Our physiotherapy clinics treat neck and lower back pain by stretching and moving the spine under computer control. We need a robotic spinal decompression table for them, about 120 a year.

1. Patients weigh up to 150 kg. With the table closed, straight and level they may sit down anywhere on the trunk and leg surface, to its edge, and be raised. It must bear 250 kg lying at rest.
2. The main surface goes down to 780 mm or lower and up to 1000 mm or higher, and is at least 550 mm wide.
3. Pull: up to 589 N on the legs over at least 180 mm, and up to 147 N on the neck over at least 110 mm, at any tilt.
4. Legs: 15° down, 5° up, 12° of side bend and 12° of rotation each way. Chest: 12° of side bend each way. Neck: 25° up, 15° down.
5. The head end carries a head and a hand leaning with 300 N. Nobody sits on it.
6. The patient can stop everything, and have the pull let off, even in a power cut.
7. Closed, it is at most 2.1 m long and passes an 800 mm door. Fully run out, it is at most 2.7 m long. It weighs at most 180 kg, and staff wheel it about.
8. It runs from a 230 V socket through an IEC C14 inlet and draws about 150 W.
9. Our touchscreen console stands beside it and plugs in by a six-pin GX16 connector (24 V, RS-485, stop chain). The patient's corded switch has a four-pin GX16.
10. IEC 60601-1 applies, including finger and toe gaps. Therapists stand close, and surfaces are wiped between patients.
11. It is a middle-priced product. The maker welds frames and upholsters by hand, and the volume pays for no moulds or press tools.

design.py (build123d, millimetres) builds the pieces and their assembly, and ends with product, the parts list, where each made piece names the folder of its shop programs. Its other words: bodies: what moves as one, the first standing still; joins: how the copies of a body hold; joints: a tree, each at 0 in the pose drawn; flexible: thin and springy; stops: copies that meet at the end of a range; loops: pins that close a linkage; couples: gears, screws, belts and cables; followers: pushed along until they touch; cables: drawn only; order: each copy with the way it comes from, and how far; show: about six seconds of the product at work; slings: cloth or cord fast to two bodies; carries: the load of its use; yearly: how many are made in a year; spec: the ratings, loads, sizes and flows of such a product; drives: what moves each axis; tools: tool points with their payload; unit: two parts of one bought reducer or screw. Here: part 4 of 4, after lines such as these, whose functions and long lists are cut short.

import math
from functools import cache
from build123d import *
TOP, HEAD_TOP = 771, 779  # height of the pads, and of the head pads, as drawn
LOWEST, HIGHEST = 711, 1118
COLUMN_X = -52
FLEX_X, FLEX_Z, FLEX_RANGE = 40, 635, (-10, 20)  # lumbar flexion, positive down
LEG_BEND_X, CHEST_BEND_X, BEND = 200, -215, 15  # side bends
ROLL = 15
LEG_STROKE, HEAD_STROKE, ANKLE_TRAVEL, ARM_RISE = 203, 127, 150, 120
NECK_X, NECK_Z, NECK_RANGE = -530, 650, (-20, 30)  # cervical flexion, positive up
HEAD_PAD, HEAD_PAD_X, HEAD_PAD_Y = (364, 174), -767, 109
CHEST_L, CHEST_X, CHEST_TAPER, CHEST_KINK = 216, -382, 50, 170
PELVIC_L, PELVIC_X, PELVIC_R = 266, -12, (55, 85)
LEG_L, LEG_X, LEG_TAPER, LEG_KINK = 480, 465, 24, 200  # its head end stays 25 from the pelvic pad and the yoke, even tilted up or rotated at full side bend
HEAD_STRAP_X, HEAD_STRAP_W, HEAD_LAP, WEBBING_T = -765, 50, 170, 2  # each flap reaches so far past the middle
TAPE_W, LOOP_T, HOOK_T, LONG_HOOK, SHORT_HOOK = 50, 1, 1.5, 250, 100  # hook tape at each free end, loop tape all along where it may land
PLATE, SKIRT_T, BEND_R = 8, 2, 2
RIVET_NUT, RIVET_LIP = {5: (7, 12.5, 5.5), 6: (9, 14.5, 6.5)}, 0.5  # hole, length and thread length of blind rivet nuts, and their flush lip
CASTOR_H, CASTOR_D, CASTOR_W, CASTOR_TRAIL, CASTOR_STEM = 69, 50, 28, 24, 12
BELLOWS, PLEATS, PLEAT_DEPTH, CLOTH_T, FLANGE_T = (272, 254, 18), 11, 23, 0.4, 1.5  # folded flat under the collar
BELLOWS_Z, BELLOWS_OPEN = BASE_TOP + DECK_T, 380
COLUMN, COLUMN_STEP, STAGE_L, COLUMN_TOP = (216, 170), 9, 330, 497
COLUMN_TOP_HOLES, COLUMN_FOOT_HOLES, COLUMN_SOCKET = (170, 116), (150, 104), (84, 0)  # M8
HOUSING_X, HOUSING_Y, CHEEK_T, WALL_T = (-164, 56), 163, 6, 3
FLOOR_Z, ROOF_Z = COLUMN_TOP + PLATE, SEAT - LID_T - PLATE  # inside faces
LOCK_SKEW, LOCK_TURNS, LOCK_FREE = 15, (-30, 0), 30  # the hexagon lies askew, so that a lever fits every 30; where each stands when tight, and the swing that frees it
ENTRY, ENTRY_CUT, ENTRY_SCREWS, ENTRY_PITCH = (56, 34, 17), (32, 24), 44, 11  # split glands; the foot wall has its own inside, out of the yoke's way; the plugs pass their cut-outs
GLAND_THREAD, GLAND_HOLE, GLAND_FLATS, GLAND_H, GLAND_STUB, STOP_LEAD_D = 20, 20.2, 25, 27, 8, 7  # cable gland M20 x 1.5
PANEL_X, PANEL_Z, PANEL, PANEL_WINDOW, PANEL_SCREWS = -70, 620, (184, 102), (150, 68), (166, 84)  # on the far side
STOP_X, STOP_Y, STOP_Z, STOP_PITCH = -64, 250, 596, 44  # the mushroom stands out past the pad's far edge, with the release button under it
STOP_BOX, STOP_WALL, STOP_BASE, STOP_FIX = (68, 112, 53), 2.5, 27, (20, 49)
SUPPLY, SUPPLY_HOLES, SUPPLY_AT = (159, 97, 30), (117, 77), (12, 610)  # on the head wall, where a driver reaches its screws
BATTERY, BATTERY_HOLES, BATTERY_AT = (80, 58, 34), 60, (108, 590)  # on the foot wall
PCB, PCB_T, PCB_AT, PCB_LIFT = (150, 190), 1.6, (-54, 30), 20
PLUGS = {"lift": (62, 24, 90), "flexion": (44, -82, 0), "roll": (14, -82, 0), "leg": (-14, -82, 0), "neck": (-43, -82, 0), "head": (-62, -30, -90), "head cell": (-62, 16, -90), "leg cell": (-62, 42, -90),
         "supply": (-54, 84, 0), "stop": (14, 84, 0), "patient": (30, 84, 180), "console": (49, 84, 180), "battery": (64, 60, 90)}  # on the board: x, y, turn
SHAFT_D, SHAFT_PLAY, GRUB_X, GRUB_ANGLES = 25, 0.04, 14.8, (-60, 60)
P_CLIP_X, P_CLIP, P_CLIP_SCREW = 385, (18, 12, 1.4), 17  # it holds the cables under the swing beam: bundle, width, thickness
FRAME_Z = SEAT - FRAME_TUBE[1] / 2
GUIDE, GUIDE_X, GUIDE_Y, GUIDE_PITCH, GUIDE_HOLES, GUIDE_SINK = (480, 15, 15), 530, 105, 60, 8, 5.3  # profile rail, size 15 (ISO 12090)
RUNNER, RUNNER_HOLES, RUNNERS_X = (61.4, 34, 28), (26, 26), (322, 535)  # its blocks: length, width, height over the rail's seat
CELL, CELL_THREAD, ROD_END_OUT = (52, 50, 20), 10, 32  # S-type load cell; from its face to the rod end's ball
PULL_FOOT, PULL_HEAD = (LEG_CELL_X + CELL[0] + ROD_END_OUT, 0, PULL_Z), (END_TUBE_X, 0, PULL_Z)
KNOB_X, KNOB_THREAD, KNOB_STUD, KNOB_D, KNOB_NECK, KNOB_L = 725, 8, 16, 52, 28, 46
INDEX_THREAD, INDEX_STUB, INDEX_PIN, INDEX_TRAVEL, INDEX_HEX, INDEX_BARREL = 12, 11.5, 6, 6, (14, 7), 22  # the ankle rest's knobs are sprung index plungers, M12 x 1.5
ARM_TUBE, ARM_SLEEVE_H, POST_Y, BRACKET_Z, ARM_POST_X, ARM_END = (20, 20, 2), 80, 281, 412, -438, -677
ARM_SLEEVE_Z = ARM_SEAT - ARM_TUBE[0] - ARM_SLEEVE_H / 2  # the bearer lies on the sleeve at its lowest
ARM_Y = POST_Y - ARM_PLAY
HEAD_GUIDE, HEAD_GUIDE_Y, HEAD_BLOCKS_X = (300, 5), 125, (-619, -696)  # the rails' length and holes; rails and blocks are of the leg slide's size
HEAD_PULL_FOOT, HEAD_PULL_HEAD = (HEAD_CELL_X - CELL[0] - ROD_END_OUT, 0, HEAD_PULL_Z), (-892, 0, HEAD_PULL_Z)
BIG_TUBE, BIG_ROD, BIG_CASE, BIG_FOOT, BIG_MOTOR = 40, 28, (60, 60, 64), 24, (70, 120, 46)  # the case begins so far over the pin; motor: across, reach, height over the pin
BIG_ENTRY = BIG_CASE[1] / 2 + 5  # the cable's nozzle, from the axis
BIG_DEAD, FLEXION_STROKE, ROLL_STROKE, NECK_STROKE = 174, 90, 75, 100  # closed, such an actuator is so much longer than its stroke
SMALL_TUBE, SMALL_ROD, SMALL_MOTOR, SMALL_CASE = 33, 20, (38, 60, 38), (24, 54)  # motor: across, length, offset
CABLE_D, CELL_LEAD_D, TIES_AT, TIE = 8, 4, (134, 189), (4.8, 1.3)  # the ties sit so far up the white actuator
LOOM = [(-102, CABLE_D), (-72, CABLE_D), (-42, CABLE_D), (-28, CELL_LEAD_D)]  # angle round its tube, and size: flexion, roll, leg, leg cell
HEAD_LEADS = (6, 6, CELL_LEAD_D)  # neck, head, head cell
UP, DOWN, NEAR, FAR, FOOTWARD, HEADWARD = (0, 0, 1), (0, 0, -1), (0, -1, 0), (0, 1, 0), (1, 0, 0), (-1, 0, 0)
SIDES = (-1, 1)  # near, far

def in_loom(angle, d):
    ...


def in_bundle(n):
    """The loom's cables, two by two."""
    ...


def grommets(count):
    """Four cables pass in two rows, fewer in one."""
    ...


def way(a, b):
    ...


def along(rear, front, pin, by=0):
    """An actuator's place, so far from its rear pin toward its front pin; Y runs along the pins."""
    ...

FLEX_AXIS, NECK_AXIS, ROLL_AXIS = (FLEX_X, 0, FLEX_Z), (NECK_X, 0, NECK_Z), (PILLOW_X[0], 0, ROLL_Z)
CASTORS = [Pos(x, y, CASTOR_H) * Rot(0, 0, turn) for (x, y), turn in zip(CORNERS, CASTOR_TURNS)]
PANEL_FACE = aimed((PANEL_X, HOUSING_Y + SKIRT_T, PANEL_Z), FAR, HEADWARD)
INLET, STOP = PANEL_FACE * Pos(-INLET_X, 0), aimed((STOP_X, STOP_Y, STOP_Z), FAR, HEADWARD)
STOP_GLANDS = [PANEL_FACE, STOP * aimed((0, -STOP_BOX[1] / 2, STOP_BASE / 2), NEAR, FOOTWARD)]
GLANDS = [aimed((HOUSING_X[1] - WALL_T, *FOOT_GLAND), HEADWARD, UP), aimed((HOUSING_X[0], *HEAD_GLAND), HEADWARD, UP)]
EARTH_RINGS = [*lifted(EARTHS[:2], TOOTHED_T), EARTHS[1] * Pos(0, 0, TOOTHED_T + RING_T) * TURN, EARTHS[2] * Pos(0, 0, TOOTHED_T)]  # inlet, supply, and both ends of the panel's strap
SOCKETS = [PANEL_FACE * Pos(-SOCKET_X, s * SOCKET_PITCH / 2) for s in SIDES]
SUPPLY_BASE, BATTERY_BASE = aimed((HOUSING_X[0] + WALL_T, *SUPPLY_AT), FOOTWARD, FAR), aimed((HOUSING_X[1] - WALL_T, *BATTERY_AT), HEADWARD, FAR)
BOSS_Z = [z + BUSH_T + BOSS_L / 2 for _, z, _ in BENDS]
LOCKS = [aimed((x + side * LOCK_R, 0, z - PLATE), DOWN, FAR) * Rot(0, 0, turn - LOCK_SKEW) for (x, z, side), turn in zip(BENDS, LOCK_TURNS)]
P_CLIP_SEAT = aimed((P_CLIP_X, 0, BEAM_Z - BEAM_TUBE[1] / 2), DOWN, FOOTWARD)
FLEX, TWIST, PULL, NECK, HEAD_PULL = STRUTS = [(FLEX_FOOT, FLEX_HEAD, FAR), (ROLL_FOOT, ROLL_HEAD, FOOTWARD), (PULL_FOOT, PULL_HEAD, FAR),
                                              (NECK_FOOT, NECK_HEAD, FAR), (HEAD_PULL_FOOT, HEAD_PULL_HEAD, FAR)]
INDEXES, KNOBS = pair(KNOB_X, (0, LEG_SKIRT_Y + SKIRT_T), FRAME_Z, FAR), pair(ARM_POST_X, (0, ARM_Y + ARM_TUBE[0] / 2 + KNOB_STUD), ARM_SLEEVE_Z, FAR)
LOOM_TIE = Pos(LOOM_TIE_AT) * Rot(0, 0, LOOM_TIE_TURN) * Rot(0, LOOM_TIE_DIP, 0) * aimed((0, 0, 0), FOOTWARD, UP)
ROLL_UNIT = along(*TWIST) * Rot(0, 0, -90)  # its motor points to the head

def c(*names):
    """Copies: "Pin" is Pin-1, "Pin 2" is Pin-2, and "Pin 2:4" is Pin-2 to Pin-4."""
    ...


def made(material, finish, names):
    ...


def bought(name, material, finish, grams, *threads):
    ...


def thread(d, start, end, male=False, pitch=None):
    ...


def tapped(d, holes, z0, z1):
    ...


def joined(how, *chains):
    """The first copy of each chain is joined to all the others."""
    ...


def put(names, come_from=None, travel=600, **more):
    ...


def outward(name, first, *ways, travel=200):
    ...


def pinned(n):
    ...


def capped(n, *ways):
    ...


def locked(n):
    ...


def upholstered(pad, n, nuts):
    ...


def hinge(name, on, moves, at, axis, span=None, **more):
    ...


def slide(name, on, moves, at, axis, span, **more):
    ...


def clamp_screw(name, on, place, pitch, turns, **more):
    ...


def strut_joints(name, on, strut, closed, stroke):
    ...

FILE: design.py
def cable(d, finish, leaves, arrives, *points):
    """Through (body, place) points, from the way it leaves the first to the way it arrives at the last; a point that is held also gives its way."""
    places = [Vector(point[1]) for point in points]
    ways = [leaves, *[point[2] if len(point) > 2 else way((0, 0, 0), Vector(way(a, b)) + way(b, e)) for point, a, b, e in zip(points[1:], places, places[1:], places[2:])], arrives]
    return {"d": d, "finish": finish, "through": [[point[0], [round(v, 1) for v in p], [round(v, 3) for v in w]] for point, p, w in zip(points, places, ways)]}


def on(body, *points):
    return [(body, p) for p in points]


def held(body, start, end):
    """A straight stretch, in a gland, a clip or between ties."""
    return [(body, p, way(start, end)) for p in (start, end)]


def spot(place, x, y, z):
    return tuple((place * Pos(x, y, z)).position)


def plug(name, above_board=0):
    return PCB_AT[0] + PLUGS[name][0], PCB_AT[1] + PLUGS[name][1], FLOOR_Z + PCB_LIFT + PCB_T + above_board


def terminal(n):
    """On the supply: L, N, PE, 0 V, 0 V, +24 V, +24 V."""
    return spot(SUPPLY_BASE, SUPPLY[0] / 2 - 8, (3 - n) * 9.5, SUPPLY[2] - 9)


def crimp(n):
    return spot(EARTH_RINGS[n], -21, 0, 3)


def through(gland, n, count, *depths):
    """A cable's way through its grommet in a split gland, from inside."""
    return held("housing", *[spot(gland, *tuple(grommets(count)[n])[:2], z) for z in depths])


def to_legs(n, name, arrives, *rest):
    """From its plug over the outrigger, out through the foot wall's gland, under the yoke's lever and down the white actuator."""
    (x, y, _), lane, gland = plug(name), in_loom(*LOOM[n]), through(GLANDS[0], n, len(LOOM), ENTRY[2], -WALL_T)
    _, side, z = gland[0][1]
    return cable(LOOM[n][1], PALE, UP, arrives,
                 *on("housing", plug(name), (x, y - 4, 566), (x * 0.7 - 30, -92, 584 + 5 * n), (x / 4 - 16, side, z + 16)), *gland,
                 *held("housing", *[spot(LOOM_TIE, *in_bundle(n), s * TIE[0] / 2) for s in SIDES]), ("flexion actuator", spot(along(*FLEX), *in_loom(LOOM[n][0] - 20, 26), TIES_AT[1] + 28 + 4 * n)),
                 *held("flexion actuator", *[spot(along(*FLEX), *lane, at) for at in (TIES_AT[1] + TIE[0] / 2, TIES_AT[0] - TIE[0] / 2)]), *rest)


def clipped(dx, dz):
    """Through the P-clip, from the near side."""
    return held("swing beam", *[spot(P_CLIP_SEAT, dx, y, P_CLIP[0] / 2 + P_CLIP[2] + dz) for y in (P_CLIP[1] / 2, -P_CLIP[1] / 2)])


def to_head(n, name, arrives, *rest):
    """From its plug out through the head wall's gland."""
    (x, y, _), gland = plug(name), through(GLANDS[1], n, len(HEAD_LEADS), -WALL_T, ENTRY[2])
    return cable(HEAD_LEADS[n], DARK, UP, arrives, *on("housing", plug(name), (x + 4, y - 6, 572), (-112, -92, gland[0][1][2] - 2)), *gland, *rest)


PALE, DARK = "#d5d5d2 plastic", "black rubber"
BLACK, LEATHERETTE, WHITE = "#15171b paint", "#24272d plastic", "#e9e8e4 plastic"
COLUMN_UNIT = "three-stage lifting column: linear actuator with dc motor 24 V 4.3 A and telescopic lead screw, 4000 N, 5 mm/s, bending 1470 Nm, stroke 407, self-locking, Hall sensors and end switches, with a rim for a bellows"
CASTOR_UNIT = "swivel castor 50 x 28, polyurethane, M12 x 12 with locking patch, brake, 120 kg"  # the brake pedal is drawn as part of the fork
WORM_UNIT = "worm-geared linear actuator 24 V {} A, {} N, {} mm/s, stroke {}, self-locking, with safety nut, potentiometer and end switches set to {} and {}"
FLEXION_UNIT, ROLL_DRIVE, NECK_UNIT = WORM_UNIT.format(4.5, 10000, "2.5 to 5", FLEXION_STROKE, 265, 349), WORM_UNIT.format(2, 4000, "3 to 6", ROLL_STROKE, 250, 324), WORM_UNIT.format(2, 4000, "3 to 6", NECK_STROKE, 275, 373)
SMALL_UNIT = "linear actuator 24 V {} A, {} N, 6 mm/s, stroke {}, self-locking, Hall sensor and end switches"
GUIDE_UNIT, HEAD_GUIDE_UNIT = [f"profile rail 15, {length} long, with two standard carriages, 11.4 kN, no preload, with wipers" for length in (GUIDE[0], HEAD_GUIDE[0])]
INDEX_UNIT = "index plunger M12x1.5, pin 6, travel 6, with rest position, short thread and white mushroom knob 52"
SPLIT_GLAND = "split cable entry frame 56 x 34 with strain-relieving grommets for cables of {}"
PILLOW_UNIT = "sealed pillow block UCP205 for a 25 shaft, with grub screws"
INLET_UNIT = "IEC C14 inlet 250 V with mains filter, 2 A fuses and double-pole rocker switch, snap-in"
STOP_UNIT = "boxed emergency stop with one threaded M20 entry, latching 40 mm mushroom with 2 NC contacts and spring-return push button with NC and NO, 24 V 3 A"
CELL_THREADS = [thread(CELL_THREAD, (0, 0, s * CELL[0] / 2), (0, 0, s * (CELL[0] / 2 - 16.5))) for s in SIDES]
SOCKET_THREAD = thread(16, (0, 0, 0), (0, 0, 11.5), True, 1)
PADS = [("Head", 1, "1:4"), ("Head", 2, "5:8"), ("Chest", 1, "9:12"), ("Pelvic", 1, "13:20"), ("Leg", 1, "21:24"), ("Ankle", 1, "25:32"), ("Arm", 1, "33:34"), ("Arm", 2, "35:36")]
PAD = {f"{pad} {n}": c(f"{pad} board {n}", f"{pad} foam {n}", f"{pad} cover {n}", f"Tee nut {nuts}") for pad, n, nuts in PADS}
ACTUATORS = [("flexion", FLEX, "housing", "yoke", BIG_DEAD + FLEXION_STROKE, FLEXION_STROKE), ("roll", TWIST, "swing beam", "cradle", BIG_DEAD + ROLL_STROKE, ROLL_STROKE),
             ("leg", PULL, "cradle", "leg frame", math.dist(*PULL[:2]), LEG_STROKE), ("neck", NECK, "head frame", "chest frame", BIG_DEAD + NECK_STROKE, NECK_STROKE),
             ("head", HEAD_PULL, "head frame", "head slide", math.dist(*HEAD_PULL[:2]), HEAD_STROKE)]  # pins, what they stand on and push, closed length, stroke
SECTIONS = "Head", "Chest", "Pelvic", "Leg", "Ankle", "Arm"
LIFT = LOWEST - TOP, HIGHEST - TOP

product = {
    "name": "Robotic spinal decompression table",
    "yearly": 120,
    "pieces": {
        **made("mild steel S235", BLACK,
               "Long rail, End rail, Cross member, Rail cap, Castor plate, Column plate, "
               "Housing floor, Housing roof, Near cheek, Far cheek, Head wall, Foot wall, Stop bracket, "
               "Yoke post, Yoke web, Yoke sector, Yoke lug, Bend boss, Lock pad, Lock lever, Swing beam, Gusset, Bearing seat, Roll arm, Roll lug, "
               "Cradle rear plate, Cradle middle plate, Cradle tube, Roll lever, Carriage, Side rail, Skirt strip, End tube, Pull lug, Handle socket, "
               "Ankle bar, Ankle plate, Lock arm, Chest beam, Chest tube, Chest rail, Neck ear, Neck lug, Arm sleeve, Knob nut, Chest skirt, "
               "Head lever, Head cheek, Head rear plate, Head front plate, Head bed tube, Head rail, Head deck, Deck lug"),
        **made("structural steel S355", BLACK, "Outrigger, Hanger, Hanger foot, Hanger lug, Yoke tube, Yoke plate, Yoke lever, Arm riser, Arm bracket, Arm post, Arm bearer"),
        **made("steel DC01", BLACK, "Socket panel, Housing lid, Slide cover, Head slide cover, Leg skirt, Leg skirt end, Near head skirt, Far head skirt"),
        **made("steel DC01", "#08090b paint", "Deck"),
        **made("HDPE", "#0e0f11 plastic", "Column collar"),
        **made("steel C45", "blackened steel", "Flexion pin, Bend pin, Neck pin, Roll shaft"),
        **made("stainless steel 304", "polished stainless steel", "Handle post, Handle bar, Handle cap"),
        **made("FR4", "green", "Control board"),
        **made("plywood", "birch", ", ".join(f"{pad} board" for pad in SECTIONS)),
        **made("foam", "#d8d2b8 plastic", ", ".join(f"{pad} foam" for pad in (*SECTIONS, "Wedge"))),
        **made("leather", LEATHERETTE, ", ".join(f"{pad} cover" for pad in (*SECTIONS, "Wedge")) + ", Wedge sole, Ankle strap, Strap binding, Ankle cuff, Cuff binding"),
        **made("fabric", "#1b1d24 plastic", "Far head strap, Near head strap, Head strap binding, Far belt, Near belt, Belt binding, Belt webbing, Buckle tab, Belt tail"),
        **{f"{name} {side} tape": bought(f"sew-on {side} tape {TAPE_W} wide, cut to {length}", "fabric", "#1b1d24 plastic", round(length * 0.016, 1))
           for name, side, length in (("Long", "hook", LONG_HOOK), ("Long", "loop", 2 * HEAD_LAP), ("Belt", "loop", 1020), ("Short", "hook", SHORT_HOOK), ("Short", "loop", 290))},
        "Castor head": bought(CASTOR_UNIT, "mild steel", "blackened steel", 55, thread(CASTOR_STEM, (0, 0, 0), (0, 0, 12), True)),
        "Castor fork": bought(CASTOR_UNIT, "mild steel", "blackened steel", 140),
        "Castor wheel": bought(CASTOR_UNIT, "polyurethane", "#b5452c plastic", 65),
        "Column inner": bought(COLUMN_UNIT, "aluminium", "#17181b paint", 5200, *tapped(8, COLUMN_FOOT_HOLES, 0, 14)),
        "Column middle": bought(COLUMN_UNIT, "aluminium", "#17181b paint", 3800),
        "Column outer": bought(COLUMN_UNIT, "aluminium", "#b9bcba paint", 7000, *tapped(8, COLUMN_TOP_HOLES, STAGE_L, STAGE_L - 14)),
        "Column bellows": bought(f"box bellows for lift tables, {BELLOWS[0]} x {BELLOWS[1]}, {BELLOWS[2]} closed and {BELLOWS_OPEN} open, with an upper flange and a self-adhesive foot", "fabric", "#0e0f11 plastic", 260),
        "Flexion actuator": bought(FLEXION_UNIT, "aluminium and PA6", WHITE, 1840),
        "Flexion actuator rod": bought(FLEXION_UNIT, "stainless steel", WHITE, 490),
        "Roll actuator": bought(ROLL_DRIVE, "aluminium and PA6", "#34363a plastic", 1450),
        "Roll actuator rod": bought(ROLL_DRIVE, "aluminium", "#34363a paint", 270),
        "Neck actuator": bought(NECK_UNIT, "aluminium and PA6", "#34363a plastic", 1500),
        "Neck actuator rod": bought(NECK_UNIT, "aluminium", "#34363a paint", 300),
        **{name + part: bought(SMALL_UNIT.format(amps, newtons, stroke), material, finish, round(grams + per_mm * stroke))
           for name, amps, newtons, stroke in (("Leg actuator", 0.8, 750, LEG_STROKE), ("Head actuator", 0.5, 300, HEAD_STROKE))
           for part, material, finish, grams, per_mm in (("", "aluminium and zinc", "aluminium", 620, 1), (" rod", "stainless steel", "chrome", 140, 1.3))},
        "Leg load cell": bought("S-type load cell 200 kg, 2 mV/V, M10", "alloy steel", "nickel", 330, *CELL_THREADS),
        "Head load cell": bought("S-type load cell 50 kg, 2 mV/V, M10", "aluminium", "aluminium", 130, *CELL_THREADS),
        "Rod end": bought("rod end SA10, male M10, bore 10", "steel", "zinc steel", 54, thread(CELL_THREAD, (0, 0, -20), (0, 0, -14 - ROD_END_OUT), True)),
        "Pillow block": bought(PILLOW_UNIT, "cast iron", "green paint", 715),
        "Pillow ring": bought(PILLOW_UNIT, "bearing steel 100Cr6", "bright steel", 86,
                              *[thread(6, *[(Pos(GRUB_X, 0) * Rot(angle, 0, 0) * Pos(0, 0, r)).position for r in (SHAFT_D / 2, 17)]) for angle in GRUB_ANGLES]),
        "Guide rail": bought(GUIDE_UNIT, "bearing steel", "ground steel", 696),
        "Guide block": bought(GUIDE_UNIT, "bearing steel", "ground steel", 180, *tapped(4, RUNNER_HOLES, RUNNER[2], RUNNER[2] - 5)),
        "Head guide rail": bought(HEAD_GUIDE_UNIT, "bearing steel", "ground steel", 435),
        "Head guide block": bought(HEAD_GUIDE_UNIT, "bearing steel", "ground steel", 180, *tapped(4, RUNNER_HOLES, RUNNER[2], RUNNER[2] - 5)),
        "Bush": bought("flanged composite bush ISO3547 20 x 23 x 11.5, PTFE-lined", "steel", "bronze", 12),
        "Lock spacer": bought("steel round spacer M10 x 20, plain, outside 20", "mild steel", "zinc steel", 36),
        "Index body": bought(INDEX_UNIT, "steel", "zinc steel", 26, thread(INDEX_THREAD, (0, 0, 0), (0, 0, -INDEX_STUB), True, 1.5)),
        "Index knob": bought(INDEX_UNIT, "steel pin with a PA6 knob", WHITE, 48),
        "Knob": bought("mushroom knob 52 with steel stud M8 x 16", "PA6", WHITE, 55, thread(KNOB_THREAD, (0, 0, 0), (0, 0, -KNOB_STUD), True)),
        "Clevis pin": bought("grooved clevis pin 10 x 33 for an E-clip, quenched and tempered, zinc-plated", "alloy steel 42CrMo4", "zinc steel", 25),
        "Tee nut": bought("tee nut M6 x 9, four prongs, steel", "mild steel", "zinc steel", 3.8, thread(6, (0, 0, -7.7), (0, 0, 1.3))),
        **{name: {**bought("white nylon cable tie, 4.8 wide, 220 N", "PA6", WHITE, grams), "flexible": True} for name, grams in (("Cable tie", 1.2), ("Loom tie", 0.6))},
        "Tube plug": bought("ribbed tube plug 20 x 20", "LDPE", "black plastic", 2),
        "Cradle plug": bought("ribbed tube plug 30 x 30", "LDPE", "black plastic", 4),
        "P-clip": bought("nylon P-clip 18 mm, 12 wide, M5, black", "PA6", "black plastic", 1.8),
        "Buckle": bought("welded rectangular loop for 50 mm webbing, wire 4", "stainless steel", "polished stainless steel", 19),
        "Seat sign": bought("self-adhesive wipeable sign 110 x 45, no sitting (ISO 7010 P018), with the words: not on the ankle rest, nor on the leg pad while its slide is out", "PC", WHITE, 3),
        "Foot gland": bought(SPLIT_GLAND.format("8, 8, 8 and 4, with M4 brass inserts"), "PA6", "black plastic", 35,
                             *[thread(4, (s * ENTRY_SCREWS / 2, 0, 0), (s * ENTRY_SCREWS / 2, 0, ENTRY[2])) for s in SIDES]),
        "Head gland": bought(SPLIT_GLAND.format("6, 6 and 4"), "PA6", "black plastic", 30),
        "Cable gland": bought("cable gland M20 x 1.5, cable 7 to 13 mm, nylon", "PA6", "black plastic", 13, thread(GLAND_THREAD, (0, 0, 0), (0, 0, -GLAND_STUB), True, 1.5)),
        "Gland nut": bought("locknut M20 x 1.5, nylon", "PA6", "black plastic", 2, thread(GLAND_THREAD, (0, 0, 0), (0, 0, 6), pitch=1.5)),
        "Toothed washer": bought("toothed lock washer DIN 6797 A M5, 10 x 0.6", "spring steel", "zinc steel", 0.2),
        "Power supply": bought("enclosed medical power supply 230 V to 24 V 6.5 A, 150 W, with terminal cover", "aluminium", "aluminium", 480, *tapped(3, SUPPLY_HOLES, 0, 4)),
        "Battery": bought("NiMH battery pack 12 V 2 Ah in a flame-retardant case, with resettable fuse and keyed lead", "ABS", "black plastic", 330,
                          *[thread(3, (s * BATTERY_HOLES / 2, 0, 0), (s * BATTERY_HOLES / 2, 0, 4)) for s in SIDES]),
        "Mains inlet": bought(INLET_UNIT, "PA6", "black plastic", 45),
        "Mains rocker": bought(INLET_UNIT, "PC", "red plastic", 2),

        "Stop box": bought(STOP_UNIT, "ABS", "grey plastic", 65, thread(GLAND_THREAD, (0, -STOP_BOX[1] / 2, STOP_BASE / 2), (0, GLAND_STUB - STOP_BOX[1] / 2, STOP_BASE / 2), pitch=1.5)),
        "Stop button": bought(STOP_UNIT, "ABS", "yellow plastic", 145),
        "Stop head": bought(STOP_UNIT, "PA6", "red plastic", 14),
        "Release button": bought(STOP_UNIT, "PA6", "blue plastic", 2),
        "Console socket": bought("GX16 panel socket, 6 pins, 4 A, rear mounting", "zinc", "nickel", 9, SOCKET_THREAD),
        "Patient switch socket": bought("GX16 panel socket, 4 pins, 5 A, rear mounting", "zinc", "nickel", 9, SOCKET_THREAD),
        "Socket nut": bought("panel nut M16 x 1", "brass", "nickel", 3, thread(16, (0, 0, 0), (0, 0, 3), pitch=1)),
        "Standoff": bought("hexagon standoff M3 x 20, male 6", "brass", "brass", 4, thread(3, (0, 0, 0), (0, 0, -6), True), thread(3, (0, 0, PCB_LIFT), (0, 0, PCB_LIFT - 8))),
        "Earth terminal": bought("insulated ring terminal M5, 1.5 mm2", "copper", "tin", 1),
        "Pin washer": bought("large or penny washer M8, 30 x 1.5, black zinc steel", "mild steel", "blackened steel", 7.7),
        "Strap washer": bought("large or penny washer M6, 20 x 1.5, zinc steel", "mild steel", "zinc steel", 3.3),
        "Bar washer": bought("heavy washer DIN 7349 M6, 17 x 3, zinc steel", "mild steel", "zinc steel", 4.6),
        "Head strap washer": bought("large or penny washer ISO7093 M4, 12 x 1, zinc steel", "mild steel", "blackened steel", 0.8),
        "Spring washer": bought("spring lock washer M8, DIN 127 B, 8.1 x 14.8 x 2", "spring steel", "blackened steel", 1.6),
        "Shim pack": bought("shim rings 20 x 28, DIN 988, stacked to about 1.9", "steel", "bright steel", 4.5),
        **{f"Rivet nut M{d}": bought(f"blind rivet nut M{d}, reduced head, sheet 0.5-3, steel", "mild steel", "zinc steel", grams, thread(d, (0, 0, threaded - length), (0, 0, -length)))
           for (d, (_, length, threaded)), grams in zip(RIVET_NUT.items(), (1.6, 3.4))},
        # Column, rail, block, cell, grub, end stop, arm stop and handle screws are set with medium threadlocker.
        **{name: {"bought": size} for name, size in {
            "E-clip": "DIN6799 8", "Collar screw": "TAPPING 4.2x9.5", "Column screw": "ISO4762 M8x20", "Earth screw": "ISO7045 M5x10", "Earth nut": "ISO4032 M5", "Screw M3": "ISO4762 M3x6",
            "Panel screw": "ISO7380 M5x8", "Pin screw": "ISO7380 M8x16", "Washer M10": "ISO7089 M10", "Grub screw": "ISO4026 M6x5", "Pillow bolt": "ISO4762 M10x40", "Pillow nut": "ISO7040 M10",
            "Rail screw": "ISO4762 M4x16", "Cell screw": "ISO4762 M10x20", "Jam nut": "ISO4035 M10", "Block screw": "ISO4762 M4x8", "Washer M4": "ISO7089 M4",
            "Gland screw": "ISO7380 M4x20", "Bracket screw": "ISO7380 M5x10", "Stop screw": "ISO4762 M4x8", "Lock screw": "ISO4017 M10x45", "Lever grub screw": "ISO4026 M4x10",
            "Clip screw": "ISO7045 M5x10", "Cover screw": "ISO7380 M4x8", "Bar screw": "ISO7380 M6x45", "End stop screw": "ISO4762 M8x16", "Arm stop screw": "ISO4762 M4x8",
            "Head block screw": "ISO10642 M4x8", "Handle screw": "ISO7380 M8x35", "Pad screw": "ISO7380 M6x16", "Pelvic pad screw": "ISO7380 M6x20"}.items()},
        **{f"Deck {part}": {"bought": size, "finish": "polished stainless steel"} for part, size in (("screw", "ISO7380 M6x20"), ("washer", "ISO7089 M6"))},
        **{f"{name} screw": {"bought": f"ISO7380 {size}", "finish": "blackened steel"} for name, size in (("Leg skirt", "M5x8"), ("Chest skirt", "M5x16"), ("Head skirt", "M5x16"), ("Head strap", "M4x8"))},
    },
    "bodies": {
        "base": [],
        **{f"castor {part} {n}": c(f"Castor {part} {n}") for n in (1, 2, 3, 4) for part in ("fork", "wheel")},
        "column middle": c("Column middle"),
        "collar": c("Column collar", "Collar screw 1:4"),
        "housing": c("Column outer", "Column screw 5:8", "Housing floor", "Housing roof", "Housing lid", "Near cheek", "Far cheek", "Head wall", "Foot wall", "Outrigger", "Hanger", "Hanger foot", "Hanger lug",
                     "Foot gland", "Head gland", "Loom tie", "Gland screw 1:4", "Cable gland 1:2", "Gland nut", "Toothed washer 1:3", "Earth terminal 1:4", "Earth screw 1:3", "Earth nut",
                     "Standoff 1:6", "Control board", "Power supply", "Battery", "Screw M3 1:16", "Socket panel", "Panel screw 1:4", "Mains inlet", "Mains rocker",
                     "Stop bracket", "Bracket screw 1:2", "Stop box", "Stop screw 1:2", "Stop button", "Stop head", "Release button", "Console socket", "Patient switch socket", "Socket nut 1:2",
                     "Bush 1:2", "Bend pin 2", "Pin washer 5:6", "Spring washer 5:6", "Pin screw 5:6", "Shim pack 4", "Shim pack 9",
                     "Pelvic pad screw 1:4", "Pad screw 13:16", "Strap washer 1:4", "Far belt", "Near belt", "Belt binding 1:2", "Belt webbing", "Belt tail", "Buckle", "Buckle tab",
                     "Belt loop tape", "Long hook tape 2") + PAD["Pelvic 1"],
        "yoke": c("Yoke tube", "Yoke plate 1:2", "Yoke lever", "Yoke post", "Yoke web 1:2", "Yoke sector", "Yoke lug", "Flexion pin", "Bend pin 1",
                  "Pin washer 1:4", "Spring washer 1:4", "Pin screw 1:4", "Shim pack 1:3", "Shim pack 7:8"),
        "swing beam": c("Bend boss 1", "Bush 3:4", "Swing beam", "Lock pad 1", "Washer M10 1", "Lock spacer 1", "Gusset", "Bearing seat 1:2", "Roll arm", "Roll lug", "P-clip", "Clip screw",
                        "Pillow block 1:2", "Washer M10 3:6", "Pillow bolt 1:4", "Pillow nut 1:4"),
        "lumbar lock": c("Lock screw 1", "Lock lever 1", "Lever grub screw 1"),
        "cradle": c("Roll shaft", "Pillow ring 1:2", "Grub screw 1:4", "Pin washer 9", "Spring washer 9", "Pin screw 9", "Cradle rear plate", "Cradle middle plate", "Cradle tube 1:2", "Cradle plug 1:2", "Roll lever",
                    "Guide rail 1:2", "Rail screw 1:16", "Slide cover", "Cover screw 1:4", "Leg load cell", "Cell screw 1", "Rod end 1", "Jam nut 1"),
        "leg frame": c("Guide block 1:4", "Washer M4 1:16", "Block screw 1:16", "Carriage 1:2", "Side rail 1:2", "Skirt strip 1:2", "End tube", "Pull lug", "Handle socket", "Knob nut 3:5", "End stop screw 1:2", "Index body 1:2",
                       "Handle post", "Handle bar", "Handle cap 1:2", "Handle screw", "Leg skirt 1:2", "Leg skirt end", "Leg skirt screw 1:6", "Seat sign 1:2", "Pad screw 9:12", "Wedge foam 1:2", "Wedge cover 1:2", "Wedge sole 1:2") + PAD["Leg 1"],
        "ankle rest": c("Ankle bar 1:2", "Ankle plate", "Bar washer 1:4", "Bar screw 1:4", "Pad screw 17:20", "Strap washer 5:8", "Ankle strap 1:2", "Strap binding 1:4", "Ankle cuff 1:2", "Cuff binding 1:2",
                        "Short loop tape 1:2", "Short hook tape 1:2") + PAD["Ankle 1"],
        **{f"{name.lower()} {n}": c(f"{name} {n}") for name in ("Index knob", "Knob") for n in (1, 2)},
        "chest frame": c("Bend boss 2", "Bush 5:6", "Lock arm", "Lock pad 2", "Washer M10 2", "Lock spacer 2", "Chest beam", "Chest tube 1:2", "Chest rail 1:2", "Neck ear 1:2", "Neck lug", "Chest skirt 1:2", "Chest skirt screw 1:4",
                         "Arm riser 1:2", "Arm bracket 1:2", "Arm sleeve 1:2", "Arm stop screw 1:2", "Knob nut 1:2", "Neck pin", "Pin washer 7:8", "Spring washer 7:8", "Pin screw 7:8", "Shim pack 5:6", "Shim pack 10",
                         "Rivet nut M5 1:4", "Pad screw 21:24") + PAD["Chest 1"],
        "thoracic lock": c("Lock screw 2", "Lock lever 2", "Lever grub screw 2"),
        **{f"armrest {n}": c(f"Arm post {n}", f"Arm bearer {n}", f"Tube plug {2 * n - 1}:{2 * n}", f"Pad screw {2 * n + 23}:{2 * n + 24}") + PAD[f"Arm {n}"] for n in (1, 2)},
        "head frame": c("Head lever", "Head cheek", "Bush 7:8", "Head rear plate", "Head front plate", "Head rail 1:2", "Near head skirt", "Far head skirt", "Head skirt screw 1:6", "Head bed tube 1:2", "Rivet nut M5 5:10",
                        "Head guide rail 1:2", "Rail screw 17:26", "Head load cell", "Cell screw 2", "Rod end 2", "Jam nut 2", "Head slide cover", "Cover screw 5:8"),
        "head slide": c("Head guide block 1:4", "Head block screw 1:16", "Head deck", "Deck lug", "Pad screw 1:8", "Far head strap", "Near head strap", "Head strap binding 1:2", "Long loop tape 1", "Long hook tape 1",
                        "Head strap washer 1:2", "Head strap screw 1:2") + PAD["Head 1"] + PAD["Head 2"],
        **{f"{name} actuator{part}": c(f"{name.title()} actuator{part}", f"Clevis pin {2 * i + n}", f"E-clip {2 * i + n}")
           for i, (name, *_) in enumerate(ACTUATORS) for n, part in enumerate(("", " rod"), 1)},
        "flexion actuator": c("Flexion actuator", "Clevis pin 1", "E-clip 1", "Cable tie 1:2"),
    },
    "joins": [
        *joined("weld",
                *[(f"Long rail {n}", "End rail 1:2", "Cross member 1:2", "Column plate") for n in (1, 2)], ("Column plate", "Cross member 1:2"),
                ("End rail 1", "Rail cap 1:2", "Castor plate 1:2"), ("End rail 2", "Rail cap 3:4", "Castor plate 3:4"),
                *[(plate, "Near cheek", "Far cheek", "Head wall", "Foot wall") for plate in ("Housing floor", "Housing roof")], *[(wall, "Near cheek", "Far cheek") for wall in ("Head wall", "Foot wall")],
                ("Outrigger", "Housing floor", "Head wall", "Foot wall", "Hanger"), ("Hanger foot", "Hanger", "Hanger lug"),
                ("Yoke tube", "Yoke plate 1:2", "Yoke lever", "Yoke post", "Yoke lug"), ("Yoke post", "Yoke lug"), *[(f"Yoke web {n}", "Yoke tube", "Yoke post", "Yoke sector", "Yoke lug") for n in (1, 2)],
                ("Swing beam", "Bend boss 1", "Lock pad 1", "Gusset", "Bearing seat 1:2", "Roll arm"), ("Gusset", "Bend boss 1"), ("Roll arm", "Roll lug"),
                *[(f"Cradle tube {n}", "Cradle rear plate", "Cradle middle plate", "Roll lever") for n in (1, 2)],
                *[(f"Side rail {n}", "Carriage 1:2", "End tube", f"Skirt strip {n}", f"Knob nut {n + 3}") for n in (1, 2)], ("End tube", "Pull lug", "Handle socket"), ("Handle socket", "Knob nut 3"),
                ("Handle bar", "Handle post", "Handle cap 1:2"), ("Leg skirt end", "Leg skirt 1:2"),
                ("Bend boss 2", "Lock arm", "Chest beam"), ("Lock arm", "Lock pad 2"), ("Chest tube 1", "Chest beam", "Chest rail 1:2", "Neck ear 1:2", "Neck lug"), ("Chest tube 2", "Chest beam", "Chest rail 1:2", "Neck lug"),
                *[chain for n in (1, 2) for chain in ((f"Chest rail {n}", f"Arm riser {n}"), (f"Arm bracket {n}", f"Arm riser {n}", f"Arm sleeve {n}"), (f"Arm sleeve {n}", f"Knob nut {n}"), (f"Arm post {n}", f"Arm bearer {n}"))],
                *[(f"Head {end} plate", "Head lever", "Head cheek", "Head rail 1:2", "Head bed tube 1:2") for end in ("rear", "front")], ("Head lever", "Head bed tube 1"), ("Head cheek", "Head bed tube 2"), ("Head deck", "Deck lug")),
        # Bushes, plugs and tee nuts are drawn at their holes' sizes: their oversize, ribs and prongs come as sold
        *joined("press", ("Near cheek", "Bush 1"), ("Far cheek", "Bush 2"), ("Bend boss 1", "Bush 3:4"), ("Bend boss 2", "Bush 5:6"), ("Head lever", "Bush 7"), ("Head cheek", "Bush 8"),
                ("Arm post 1", "Tube plug 1"), ("Arm bearer 1", "Tube plug 2"), ("Arm post 2", "Tube plug 3"), ("Arm bearer 2", "Tube plug 4"), ("Cradle tube 1", "Cradle plug 1"), ("Cradle tube 2", "Cradle plug 2"),
                *[(f"{pad} board {n}", f"Tee nut {nuts}") for pad, n, nuts in PADS]),
        *joined("glue", *[(f"{pad} board {n}", f"{pad} foam {n}", f"{pad} cover {n}") for pad, n, _ in PADS]),  # the covers' hems are stapled
        *joined("crimp", *[(f"Long rail {1 + i % 2}", f"Rivet nut M6 {i + 1}") for i in range(12)], *[(f"{'Chest' if i < 4 else 'Head'} rail {1 + i % 2}", f"Rivet nut M5 {i + 1}") for i in range(10)]),
        *joined("sew", ("Belt webbing", "Far belt", "Belt tail", "Belt loop tape", "Long hook tape 2"), ("Near belt", "Buckle tab", "Belt binding 1:2"), ("Far head strap", "Long loop tape 1"), ("Near head strap", "Long hook tape 1", "Head strap binding 1:2"),
                *[chain for n in (1, 2) for chain in ((f"Wedge cover {n}", f"Wedge sole {n}"), (f"Ankle strap {n}", f"Ankle cuff {n}", f"Strap binding {2 * n - 1}:{2 * n}"),
                                                      (f"Ankle cuff {n}", f"Cuff binding {n}", f"Short loop tape {n}", f"Short hook tape {n}"))]),
        *joined("glue", ("Deck", "Column bellows"), ("Leg skirt 1", "Seat sign 1"), ("Leg skirt 2", "Seat sign 2")),
        *joined("rests", ("Wedge cover 1", "Leg cover"), ("Wedge cover 2", "Leg cover")),
        *joined("tie", ("Flexion actuator", "Cable tie 1:2")),
        *joined("snap", ("Mains inlet", "Socket panel"), *[(f"E-clip {n}", f"Clevis pin {n}") for n in range(1, 11)]),
    ],
    "joints": [
        slide("lift", "base", "housing", (COLUMN_X, 0, COLUMN_TOP), UP, LIFT),
        slide("middle stage", "base", "column middle", (COLUMN_X, 0, COLUMN_TOP / 2), UP, [end / 2 for end in LIFT]),
        slide("collar", "base", "collar", (COLUMN_X, 0, BELLOWS_Z + BELLOWS[2]), UP, (0, BELLOWS_OPEN - BELLOWS[2])),
        hinge("lumbar flexion", "housing", "yoke", FLEX_AXIS, FAR, FLEX_RANGE),
        hinge("lumbar side bend", "yoke", "swing beam", (LEG_BEND_X, 0, BOSS_Z[0]), UP, (-BEND, BEND), after={"lumbar lock": LOCK_FREE}, holds_by=c("Lock pad 1", "Yoke sector")),
        hinge("axial rotation", "swing beam", "cradle", ROLL_AXIS, FOOTWARD, (-ROLL, ROLL)),
        slide("lumbar traction", "cradle", "leg frame", PULL_HEAD, FOOTWARD, (0, LEG_STROKE)),
        hinge("thoracic side bend", "housing", "chest frame", (CHEST_BEND_X, 0, BOSS_Z[1]), UP, (-BEND, BEND), after={"thoracic lock": LOCK_FREE}, holds_by=c("Lock pad 2", "Housing floor")),
        hinge("cervical flexion", "chest frame", "head frame", NECK_AXIS, FAR, NECK_RANGE),
        slide("cervical traction", "head frame", "head slide", HEAD_PULL_HEAD, HEADWARD, (0, HEAD_STROKE)),
        *[joint for name, strut, on, _, closed, stroke in ACTUATORS for joint in strut_joints(f"{name} actuator", on, strut, closed, stroke)],
        # The locks' faces are masked from the coat; a short swing of a lever frees them.
        clamp_screw("lumbar lock", "swing beam", LOCKS[0], 1.5, LOCK_FREE / 360),
        clamp_screw("thoracic lock", "chest frame", LOCKS[1], 1.5, LOCK_FREE / 360),
        *[clamp_screw(f"knob {n}", "chest frame", knob, 1.25, 12, comes_out=True) for n, knob in enumerate(KNOBS, 1)],
        # The ankle rest is set in steps: the plungers spring into its bars' holes and carry the traction.
        *[slide(f"index knob {n}", "leg frame", f"index knob {n}", index.position, index.z_axis.direction, (0, INDEX_TRAVEL)) for n, index in enumerate(INDEXES, 1)],
        slide("ankle rest", "leg frame", "ankle rest", (KNOB_X, 0, FRAME_Z), FOOTWARD, (0, ANKLE_TRAVEL), after={"index knob 1": INDEX_TRAVEL, "index knob 2": INDEX_TRAVEL}, holds_by=c("Index knob 1", "Ankle bar 1")),
        *[slide(f"armrest {n}", "chest frame", f"armrest {n}", (ARM_POST_X, s * ARM_Y, ARM_SLEEVE_Z), UP, (0, ARM_RISE), after={f"knob {n}": 90},
                holds_by=c(f"Knob {n}", f"Arm post {n}")) for n, s in enumerate(SIDES, 1)],
        *[joint for n, castor in enumerate(CASTORS, 1) for joint in (
            hinge(f"castor swivel {n}", "base", f"castor fork {n}", castor.position, UP),
            hinge(f"castor wheel {n}", f"castor fork {n}", f"castor wheel {n}", (castor * Pos(CASTOR_TRAIL, 0, CASTOR_D / 2 - CASTOR_H)).position, castor.y_axis.direction))],
    ],
    "loops": [{"between": [f"{name} actuator rod", pushed], "at": list(strut[1]), "axis": list(strut[2])} for name, strut, _, pushed, *_ in ACTUATORS],
    "couples": [{"follows": "middle stage", "drive": "lift", "ratio": 0.5, "between": c("Column middle", "Column outer"), "unit": True}],
    "followers": [{"joint": "collar", "between": c("Column collar", "Column outer"), "toward": -1}],
    "slings": [["Column bellows-1", "base", "collar"]],
    "stops": [*[{"joint": joint, "at": s * BEND, "between": c(bolt, plate)} for s in SIDES
                for joint, bolt, plate in (("lumbar side bend", "Lock screw 1", "Yoke sector"), ("thoracic side bend", "Lock screw 2", "Housing floor"))],
              {"joint": "ankle rest", "at": 0, "between": c("Ankle plate", "Side rail 1")}, {"joint": "ankle rest", "at": ANKLE_TRAVEL, "between": c("Ankle bar 1", "End stop screw 1")},
              *[{"joint": f"armrest {n}", "at": at, "between": c(f"{moving} {n}", f"{fixed} {n}")} for n in (1, 2)
                for at, moving, fixed in ((0, "Arm bearer", "Arm sleeve"), (ARM_RISE, "Arm post", "Arm stop screw"))]],
    "drives": [
        {"joint": "lift", "by": c("Column inner", "Column outer"), "rated": 4000, "peak": 4000, "speed": 5},
        {"joint": "lumbar flexion", "by": c("Flexion actuator", "Flexion actuator rod"), "rated": 1340, "peak": 1670, "speed": 1.7},  # 10000 N on a lever of 167 when level, 134 at the least; half as fast at full load
        {"joint": "axial rotation", "by": c("Roll actuator", "Roll actuator rod"), "rated": 490, "peak": 565, "speed": 2.4},
        {"joint": "lumbar traction", "by": c("Leg actuator", "Leg actuator rod"), "rated": 750, "peak": 750, "speed": 6},  # 589 N of traction and 120 N uphill
        {"joint": "cervical flexion", "by": c("Neck actuator", "Neck actuator rod"), "rated": 325, "peak": 475, "speed": 2.9},  # 4000 N on 119, 82 at the least
        {"joint": "cervical traction", "by": c("Head actuator", "Head actuator rod"), "rated": 300, "peak": 300, "speed": 6},  # 147 N of traction and 96 N uphill at the steepest setting, 30 degrees
    ],
    "tools": [{"on": f"{pad} cover-1", "at": [x, 0, z], "payload_kg": kg}  # a patient of 150 kg
              for pad, x, z, kg in (("Head", HEAD_PAD_X, HEAD_TOP, 12), ("Chest", CHEST_X, TOP, 45), ("Pelvic", PELVIC_X, TOP, 48), ("Leg", LEG_X, TOP, 45))],
    "carries": [{"on": c("Chest cover", "Pelvic cover", "Leg cover"), "newtons": 2450}],
    # Rails: 230 V 1 A from the fused, switched inlet to the supply; 24 V 6.5 A from the supply to the board's 6.3 A fuse; 5 V 0.5 A for the controller and the sensors;
    # the 24 V motor rail behind a shunt and two relays in series, precharged through their NC contacts, which also shows a welded one;
    # 12 V from the trickle-charged battery, for the two traction drivers and the 5 V rail, and only while a release contact is held.
    # Stop chain: table's mushroom and release button, console's mushroom, patient's switch, all NC, then a self-holding relay that only a fresh start from the console sets again.
    # The chain also opens on a stalled controller (watchdog), over 5.8 A on the motor rail, and on a second load cell amplifier whose zero follows the tilt drive's potentiometer,
    # so that the slide's weight is taken off, and is set with each patient at rest at the set tilt, before the pull: it trips at a pull of 185 N on the neck or 690 N on the legs, a push of 70 N or 280 N, or an open signal lead.
    # When it opens, or the mains fail, all six drivers lose their rail and nothing moves; freeing a mushroom starts nothing. All drives lock themselves, so none has a brake.
    # Release: holding the table's release button or the patient's switch lets the pull off, past the controller and without mains, at half speed and within the drivers' current limits.
    # Each slide stops when its own cell reads under 25 N (neck) or 50 N (legs), or when the button is let go.
    # Column, 4.3 A, and flexion, 4.5 A, have a reversing relay and a MOSFET each, and a select line lets only one of them run. Roll and neck, 2 A, leg, 0.8 A, and head, 0.5 A, have a DRV8871 each,
    # limited to that current, and may run together. Each motor's cable has two cores of 1 mm2 and three for its sensor; the end switches are wired inside the drives.
    # The three tilt drives report their place by potentiometer; column and slides count Hall pulses from their closed ends. No two plugs on the board are alike.
    # The load cells' shielded leads go to an HX711 each; the console takes 24 V, RS-485 and the stop chain. One resettable fuse of 0.5 A feeds both the console and the chain.
    # The leads to the leg section hang in a loop between the white actuator and the P-clip, and those to the neck and head drives behind the skirts, with slack for full tilt and side bend together.
    # The controller tilts the leg section down only from a height of 771.
    # Mains stays inside the earthed housing and its lid, and all other frames carry 24 V only. Console, patient's switch and mains lead plug in at the panel and are not drawn.
    "cables": [
        *[cable(2.8, colour, NEAR, HEADWARD, *on("housing", spot(INLET, x, 12 + x, -24), terminal(n))) for n, x, colour in ((0, -7, "brown plastic"), (1, 7, "blue plastic"))],
        cable(2.8, "green plastic", NEAR, FOOTWARD, *on("housing", spot(INLET, 0, -14, -24), (-124, 124, 585), (-122, 138, 535), crimp(0))),
        cable(2.8, "green plastic", FOOTWARD, FOOTWARD, *on("housing", terminal(2), (-98, 108, 596), (-70, 136, 540), crimp(1))),
        cable(2.8, "green plastic", FOOTWARD, FOOTWARD, *on("housing", crimp(2), (8, 142, 530), (-30, 146, 556), (-84, 150, 572), (-84, 156, 592), crimp(3))),
        *[cable(2.8, colour, FOOTWARD, DOWN, *on("housing", terminal(n), tuple(Vector(plug("supply")) + (0, dy, 0)))) for n, dy, colour in ((4, -2.75, "black plastic"), (6, 2.75, "red plastic"))],
        cable(4, DARK, HEADWARD, DOWN, *on("housing", spot(BATTERY_BASE, -30, 0, BATTERY[2]), (2, 84, 572), plug("battery"))),
        cable(STOP_LEAD_D, DARK, DOWN, DOWN, *held("housing", *[spot(STOP_GLANDS[1], 0, 0, z) for z in (-GLAND_STUB, GLAND_H)]), *on("housing", (STOP_X, 240, 480), (STOP_X, 217, 508), (PANEL_X, 217, 592)),
              *held("housing", *[spot(PANEL_FACE, 0, 0, z) for z in (GLAND_H, -GLAND_STUB)]), *on("housing", (-54, 118, 596), plug("stop"))),
        *[cable(4, DARK, NEAR, DOWN, *on("housing", spot(socket, 0, 0, -SKIRT_T - 10), plug(name))) for socket, name in zip(SOCKETS, ("console", "patient"))],
        cable(6, DARK, UP, DOWN, *on("housing", (COLUMN_X + COLUMN_SOCKET[0], COLUMN_SOCKET[1], FLOOR_Z), (18, 26, 562), plug("lift"))),
        to_legs(0, "flexion", DOWN, ("flexion actuator", spot(along(*FLEX), 0, -BIG_ENTRY, BIG_MOTOR[2] + 21))),
        to_legs(1, "roll", FAR, *on("flexion actuator", (227, -176, 379), (262, -173, 369), (383, -153, 387)), ("swing beam", (397, -62, 450)), *clipped(-4.2, 1.5), *on("swing beam", (398, 52, 440), (452, 80, 392)),
                ("roll actuator", spot(ROLL_UNIT, 0, BIG_ENTRY, BIG_MOTOR[2] + 21))),
        to_legs(2, "leg", UP, *on("flexion actuator", (238, -167, 382), (279, -166, 375), (397, -163, 398)), ("swing beam", (407, -59, 443)), *clipped(4.2, 1.5), *on("swing beam", (398, 46, 486), (408, 44, 540)),
                ("leg actuator", spot(along(*PULL), SMALL_MOTOR[0] / 2 + 3, SMALL_MOTOR[2], sum(SMALL_CASE) / 2))),
        to_legs(3, "leg cell", NEAR, *on("flexion actuator", (234, -158, 389), (268, -162, 385), (375, -150, 386)), ("swing beam", (384, -59, 458)), *clipped(0, -5), *on("swing beam", (378, 36, 488), (368, 46, 545)),
                *on("cradle", (345, 58, 610), spot(along(*PULL), 0, CELL[1] / 2, -ROD_END_OUT - CELL[0] / 2))),
        to_head(0, "neck", way(*NECK[1::-1]), ("chest frame", (-270, -138, 586)), *on("neck actuator", (-360, -148, 505), (-425, -148, 440), (-485, -145, 460), (-515, -142, 520)),
                ("neck actuator", spot(along(*NECK), 0, -BIG_ENTRY, BIG_MOTOR[2] + 21))),
        to_head(1, "head", UP, *on("chest frame", (-270, -66, 585), (-400, -50, 525)), *on("head frame", (-530, 10, 510), (-650, 36, 555)),
                ("head actuator", spot(along(*HEAD_PULL), -SMALL_MOTOR[0] / 2 - 3, SMALL_MOTOR[2], sum(SMALL_CASE) / 2))),
        to_head(2, "head cell", UP, *on("chest frame", (-270, -74, 598), (-420, -50, 592)), *on("head frame", (-520, -35, 565), (-585, -20, 600)),
                ("head frame", spot(along(*HEAD_PULL), -CELL[2] / 2, -18, -ROD_END_OUT - CELL[0] / 2))),
    ],
    "order": [
        put("Long rail 1:2"), put("Cross member 1:2", UP), put("End rail 1:2", UP), put("Rail cap 1, Rail cap 3", NEAR), put("Rail cap 2, Rail cap 4", FAR), put("Castor plate 1:4", DOWN), put("Column plate", DOWN),
        *[put(f"Castor head {n}, Castor fork {n}, Castor wheel {n}", DOWN) for n in (1, 2, 3, 4)],
        put("Rivet nut M6 1:12", UP), put("Deck", UP), put("Deck washer 1:12", UP), put("Deck screw 1:12", UP), put("Column inner, Column middle, Column outer", UP), put("Column screw 1:4", DOWN),
        {"group": "bellows", "steps": [put("Column bellows"), put("Column collar", UP), put("Collar screw 1:4", DOWN)]}, put("@bellows", UP),

        {"group": "housing", "steps": [put("Housing floor"), put("Outrigger", UP), put("Head wall", UP), put("Foot wall", UP), put("Near cheek", UP), put("Far cheek", UP), put("Housing roof", UP),
                                       put("Hanger", DOWN), put("Hanger foot", DOWN), put("Hanger lug", NEAR), *outward("Bush", 1, NEAR, FAR)]},
        put("@housing", UP), put("Column screw 5:8", UP),
        put("Foot gland", path=[[-60, 0, 0], [0, 0, 60], [0, 30, 0], [0, 0, 200]]), put("Head gland", HEADWARD), *outward("Gland screw", 1, FOOTWARD, FOOTWARD, HEADWARD, HEADWARD),
        put("Toothed washer 1:2", UP), put("Earth terminal 1:2", UP), put("Earth terminal 3", UP), put("Earth screw 1:2", UP),
        put("Standoff 1:6", UP), put("Control board", UP), put("Screw M3 1:6", UP), put("Power supply", path=[[40, 0, 0], [0, 0, 300]]), put("Screw M3 7:10", HEADWARD),
        put("Battery", path=[[-40, 0, 0], [0, 0, 300]]), put("Screw M3 11:12", FOOTWARD),
        {"group": "panel", "steps": [put("Socket panel"), put("Mains inlet, Mains rocker", FAR), put("Cable gland 1", FAR), put("Gland nut", NEAR),
                                     put("Console socket, Patient switch socket", NEAR), put("Socket nut 1:2", FAR),
                                     put("Earth screw 3", FAR), put("Toothed washer 3", NEAR), put("Earth terminal 4", NEAR), put("Earth nut", NEAR)]},
        put("@panel", FAR), put("Panel screw 1:4", FAR), put("Stop bracket", FAR), put("Bracket screw 1:2", DOWN),
        put("Stop box", FAR), put("Stop screw 1:2", FAR), put("Cable gland 2", DOWN), put("Stop button, Stop head, Release button", FAR),

        {"group": "yoke", "steps": [put("Yoke tube"), put("Yoke post", FOOTWARD), put("Yoke lug", FOOTWARD), *outward("Yoke web", 1, NEAR, FAR), put("Yoke sector", DOWN),
                                    *outward("Yoke plate", 1, NEAR, FAR), put("Yoke lever", FOOTWARD)]},
        put("@yoke", FOOTWARD, 900), put("Shim pack 1:2", DOWN, 60), put("Flexion pin", NEAR), put("Shim pack 7", FAR, 25), *capped(1, NEAR, FAR),
        put("Flexion actuator, Flexion actuator rod", FOOTWARD), *pinned(1), *pinned(2), put("Cable tie 1:2", in_place="tied"), put("Loom tie", in_place="tied"),
        {"group": "swing beam", "steps": [put("Bend boss 1"), put("Swing beam", FOOTWARD), put("Gusset", FOOTWARD), put("Lock pad 1", DOWN), put("Bearing seat 1:2", UP), put("Roll arm", FAR), put("Roll lug", DOWN),
                                          *outward("Bush", 3, DOWN, UP)]},
        put("@swing beam", FOOTWARD), put("Shim pack 3", FOOTWARD, 50), put("Bend pin 1", UP), put("Shim pack 8", UP, 25), *capped(3, DOWN, UP), *locked(1), put("P-clip", DOWN, 40), put("Clip screw", DOWN, 40),
        {"group": "cradle", "steps": [put("Cradle rear plate"), put("Cradle tube 1:2", FOOTWARD), put("Cradle middle plate", UP), put("Roll lever", DOWN), put("Cradle plug 1:2", FOOTWARD),
                                      put("Pillow block 1, Pillow ring 1", DOWN), put("Pillow block 2, Pillow ring 2", DOWN), put("Roll shaft", FOOTWARD), *capped(9, HEADWARD),
                                      *[put(f"Grub screw {2 * i + j + 1}", (Rot(angle, 0, 0) * Pos(UP)).position, 20) for i in (0, 1) for j, angle in enumerate(GRUB_ANGLES)],
                                      put("Guide rail 1:2", UP), put("Rail screw 1:16", UP), put("Guide block 1:2", FOOTWARD), put("Guide block 3:4", FOOTWARD),
                                      {"group": "leg drive", "steps": [put("Rod end 1"), put("Jam nut 1", HEADWARD), put("Leg load cell", HEADWARD), put("Leg actuator, Leg actuator rod", FOOTWARD), *pinned(5)]},
                                      put("@leg drive", UP), put("Cell screw 1", HEADWARD)]},
        put("@cradle", UP), put("Washer M10 3:6", UP), put("Pillow bolt 1:4", UP),
        *[put(f"Pillow nut {i + 1}", path=[[0, 0, -20], [0, s * 60, 0]]) for i, s in enumerate(2 * SIDES)],
        put("Slide cover", UP), put("Cover screw 1:4", UP), put("Roll actuator, Roll actuator rod", DOWN, 60), *pinned(3), *pinned(4),
        {"group": "leg frame", "steps": [put("Carriage 1"), put("Side rail 1", NEAR), put("Side rail 2", FAR), put("Carriage 2", UP), put("End tube", UP), *outward("Skirt strip", 1, NEAR, FAR),
                                         put("Pull lug", DOWN), put("Handle socket", FOOTWARD), put("Knob nut 3", FOOTWARD), put("Knob nut 4:5", UP)]},
        put("@leg frame", UP), put("Washer M4 1:16", UP), put("Block screw 1:16", UP), *pinned(6),

        {"group": "chest frame", "steps": [put("Bend boss 2"), put("Lock arm", HEADWARD), put("Lock pad 2", DOWN), put("Chest beam", HEADWARD), put("Chest tube 1:2", UP), *outward("Chest rail", 1, NEAR, FAR),
                                           put("Neck ear 1:2", HEADWARD), put("Neck lug", DOWN), put("Arm riser 1:2", DOWN), *outward("Arm bracket", 1, NEAR, FAR), *outward("Arm sleeve", 1, NEAR, FAR),
                                           *outward("Knob nut", 1, NEAR, FAR), *outward("Rivet nut M5", 1, NEAR, FAR, NEAR, FAR), *outward("Bush", 5, DOWN, UP)]},
        put("@chest frame", HEADWARD), put("Shim pack 4", FAR, 60), put("Bend pin 2", UP), put("Shim pack 9", UP, 25), *capped(5, DOWN, UP), *locked(2),
        upholstered(*PADS[2]), put("@chest pad 1", UP), put("Pad screw 21:24", DOWN, 400),
        {"group": "head frame", "steps": [put("Head rear plate"), put("Head lever, Head cheek", DOWN), *outward("Head bed tube", 1, NEAR, FAR), put("Head front plate", HEADWARD), *outward("Head rail", 1, NEAR, FAR), *outward("Bush", 7, NEAR, FAR),
                                          put("Head guide rail 1:2", UP), put("Rail screw 17:26", UP), put("Head guide block 1:2", HEADWARD), put("Head guide block 3:4", HEADWARD), put("Rivet nut M5 5:10", UP),
                                          {"group": "head drive", "steps": [put("Rod end 2"), put("Jam nut 2", FOOTWARD), put("Head load cell", FOOTWARD), put("Head actuator, Head actuator rod", HEADWARD), *pinned(9)]},
                                          put("@head drive", UP), put("Cell screw 2", FOOTWARD), put("Head slide cover", UP), put("Cover screw 5:8", UP)]},
        put("@head frame", HEADWARD), put("Shim pack 5:6", UP), put("Neck pin", NEAR), put("Shim pack 10", FAR, 25), *capped(7, NEAR, FAR),
        put("Neck actuator, Neck actuator rod", DOWN, 60), *pinned(7), *pinned(8),
        put("Near head skirt", NEAR), put("Far head skirt", FAR), put("Head skirt screw 1:6", UP),
        {"group": "head deck", "steps": [put("Head deck"), put("Deck lug", DOWN)]}, put("@head deck", UP), put("Head block screw 1:16", UP), *pinned(10),
        upholstered(*PADS[0]), upholstered(*PADS[1]), put("@head pad 1", UP), put("@head pad 2", UP), put("Pad screw 1:8", DOWN, 400),
        *[step for side, tape_side in (("Far", "loop"), ("Near", "hook")) for step in (
            {"group": f"{side.lower()} flap", "steps": [put(f"{side} head strap"), put(f"Long {tape_side} tape 1", HEADWARD)]}, put(f"@{side.lower()} flap", UP))],
        put("Head strap binding 1:2", UP), *outward("Head strap washer", 1, NEAR, FAR), *outward("Head strap screw", 1, NEAR, FAR),
        *outward("Chest skirt", 1, NEAR, FAR), *outward("Chest skirt screw", 1, NEAR, FAR, NEAR, FAR),
        *[step for n in (1, 2) for step in (
            upholstered(*PADS[5 + n]),
            {"group": f"armrest {n}", "steps": [put(f"Arm post {n}"), put(f"Arm bearer {n}", HEADWARD), *outward("Tube plug", 2 * n - 1, DOWN, HEADWARD), put(f"@arm pad {n}", UP), put(f"Pad screw {2 * n + 23}:{2 * n + 24}", DOWN)]},
            put(f"@armrest {n}", path=[[0, 0, 200], [0, (2 * n - 3) * 200, 0]]), put(f"Arm stop screw {n}", HEADWARD, 40))],

        upholstered(*PADS[3]),
        {"group": "belt", "steps": [put("Near belt"), put("Belt binding 1:2", UP), put("Far belt", HEADWARD), put("Buckle", NEAR), put("Buckle tab", in_place="threaded"), put("Belt webbing", in_place="threaded"),
                                    put("Belt loop tape", in_place="threaded"), put("Long hook tape 2", HEADWARD), put("Belt tail", UP)]},
        {"group": "pelvic rest", "steps": [put("@pelvic pad 1"), put("@belt", HEADWARD), put("Strap washer 1:4", DOWN), put("Pad screw 13:16", DOWN)]},
        put("Housing lid", UP), put("Screw M3 13:16", UP), put("@pelvic rest", UP), put("Pelvic pad screw 1:4", DOWN, 40),
        upholstered(*PADS[4]), put("@leg pad 1", UP), put("Pad screw 9:12", DOWN, 280),
        {"group": "handle", "steps": [put("Handle post"), put("Handle bar", UP), *outward("Handle cap", 1, NEAR, FAR)]}, put("@handle", UP), put("Handle screw", FOOTWARD),
        {"group": "leg skirt", "steps": [put("Leg skirt end"), *outward("Leg skirt", 1, NEAR, FAR)]}, put("@leg skirt", FOOTWARD, 800), *outward("Leg skirt screw", 1, *[NEAR, FAR] * 3), *outward("Seat sign", 1, NEAR, FAR),
        upholstered(*PADS[5]),
        {"group": "ankle rest", "steps": [put("Ankle plate"), put("Ankle bar 1:2", DOWN), put("@ankle pad 1", UP), put("Bar washer 1:4", DOWN), put("Bar screw 1:4", DOWN),
                                          put("Ankle strap 1:2", FOOTWARD), put("Strap binding 1:4", UP), put("Ankle cuff 1:2", UP), put("Cuff binding 1:2", UP),
                                          put("Short loop tape 1:2", HEADWARD), put("Short hook tape 1:2", HEADWARD), put("Strap washer 5:8", DOWN), put("Pad screw 17:20", DOWN)]},
        put("@ankle rest", FOOTWARD), *outward("End stop screw", 1, FAR, NEAR, travel=40), put("Index body 1, Index knob 1", NEAR), put("Index body 2, Index knob 2", FAR), *outward("Knob", 1, NEAR, FAR),
        *[step for n in (1, 2) for step in ({"group": f"wedge {n}", "steps": [put(f"Wedge foam {n}"), put(f"Wedge cover {n}", UP), put(f"Wedge sole {n}", DOWN)]}, put(f"@wedge {n}", UP))],
    ],
    "show": [
        {"move": {"lift": 250}, "seconds": 1},
        {"move": {"lumbar flexion": 20}, "seconds": 0.8},
        {"move": {"cervical flexion": 20, "lumbar traction": 150, "cervical traction": 90, "lumbar lock": LOCK_FREE, "thoracic lock": LOCK_FREE}, "seconds": 1.1},
        {"move": {"axial rotation": ROLL}, "seconds": 0.6},
        {"move": {"axial rotation": -ROLL, "lumbar side bend": BEND, "thoracic side bend": -BEND}, "seconds": 1.1},
        {"move": {"axial rotation": 0, "lumbar side bend": 0, "thoracic side bend": 0, "lumbar traction": 0, "cervical traction": 0, "cervical flexion": 0}, "seconds": 1},
        {"move": {"lumbar flexion": 0, "lumbar lock": 0, "thoracic lock": 0}, "seconds": 0.6},
        {"move": {"lift": 0}, "seconds": 0.8},
    ],
    "spec": {"size": [1905, None, None], "grams": 150000, "volts": 230, "watts": 150,
             "loads": [{"on": "Ankle board-1", "newtons": 589, "way": list(HEADWARD)}, {"on": "Head cover-1", "newtons": 147, "way": list(FOOTWARD)}]},
}
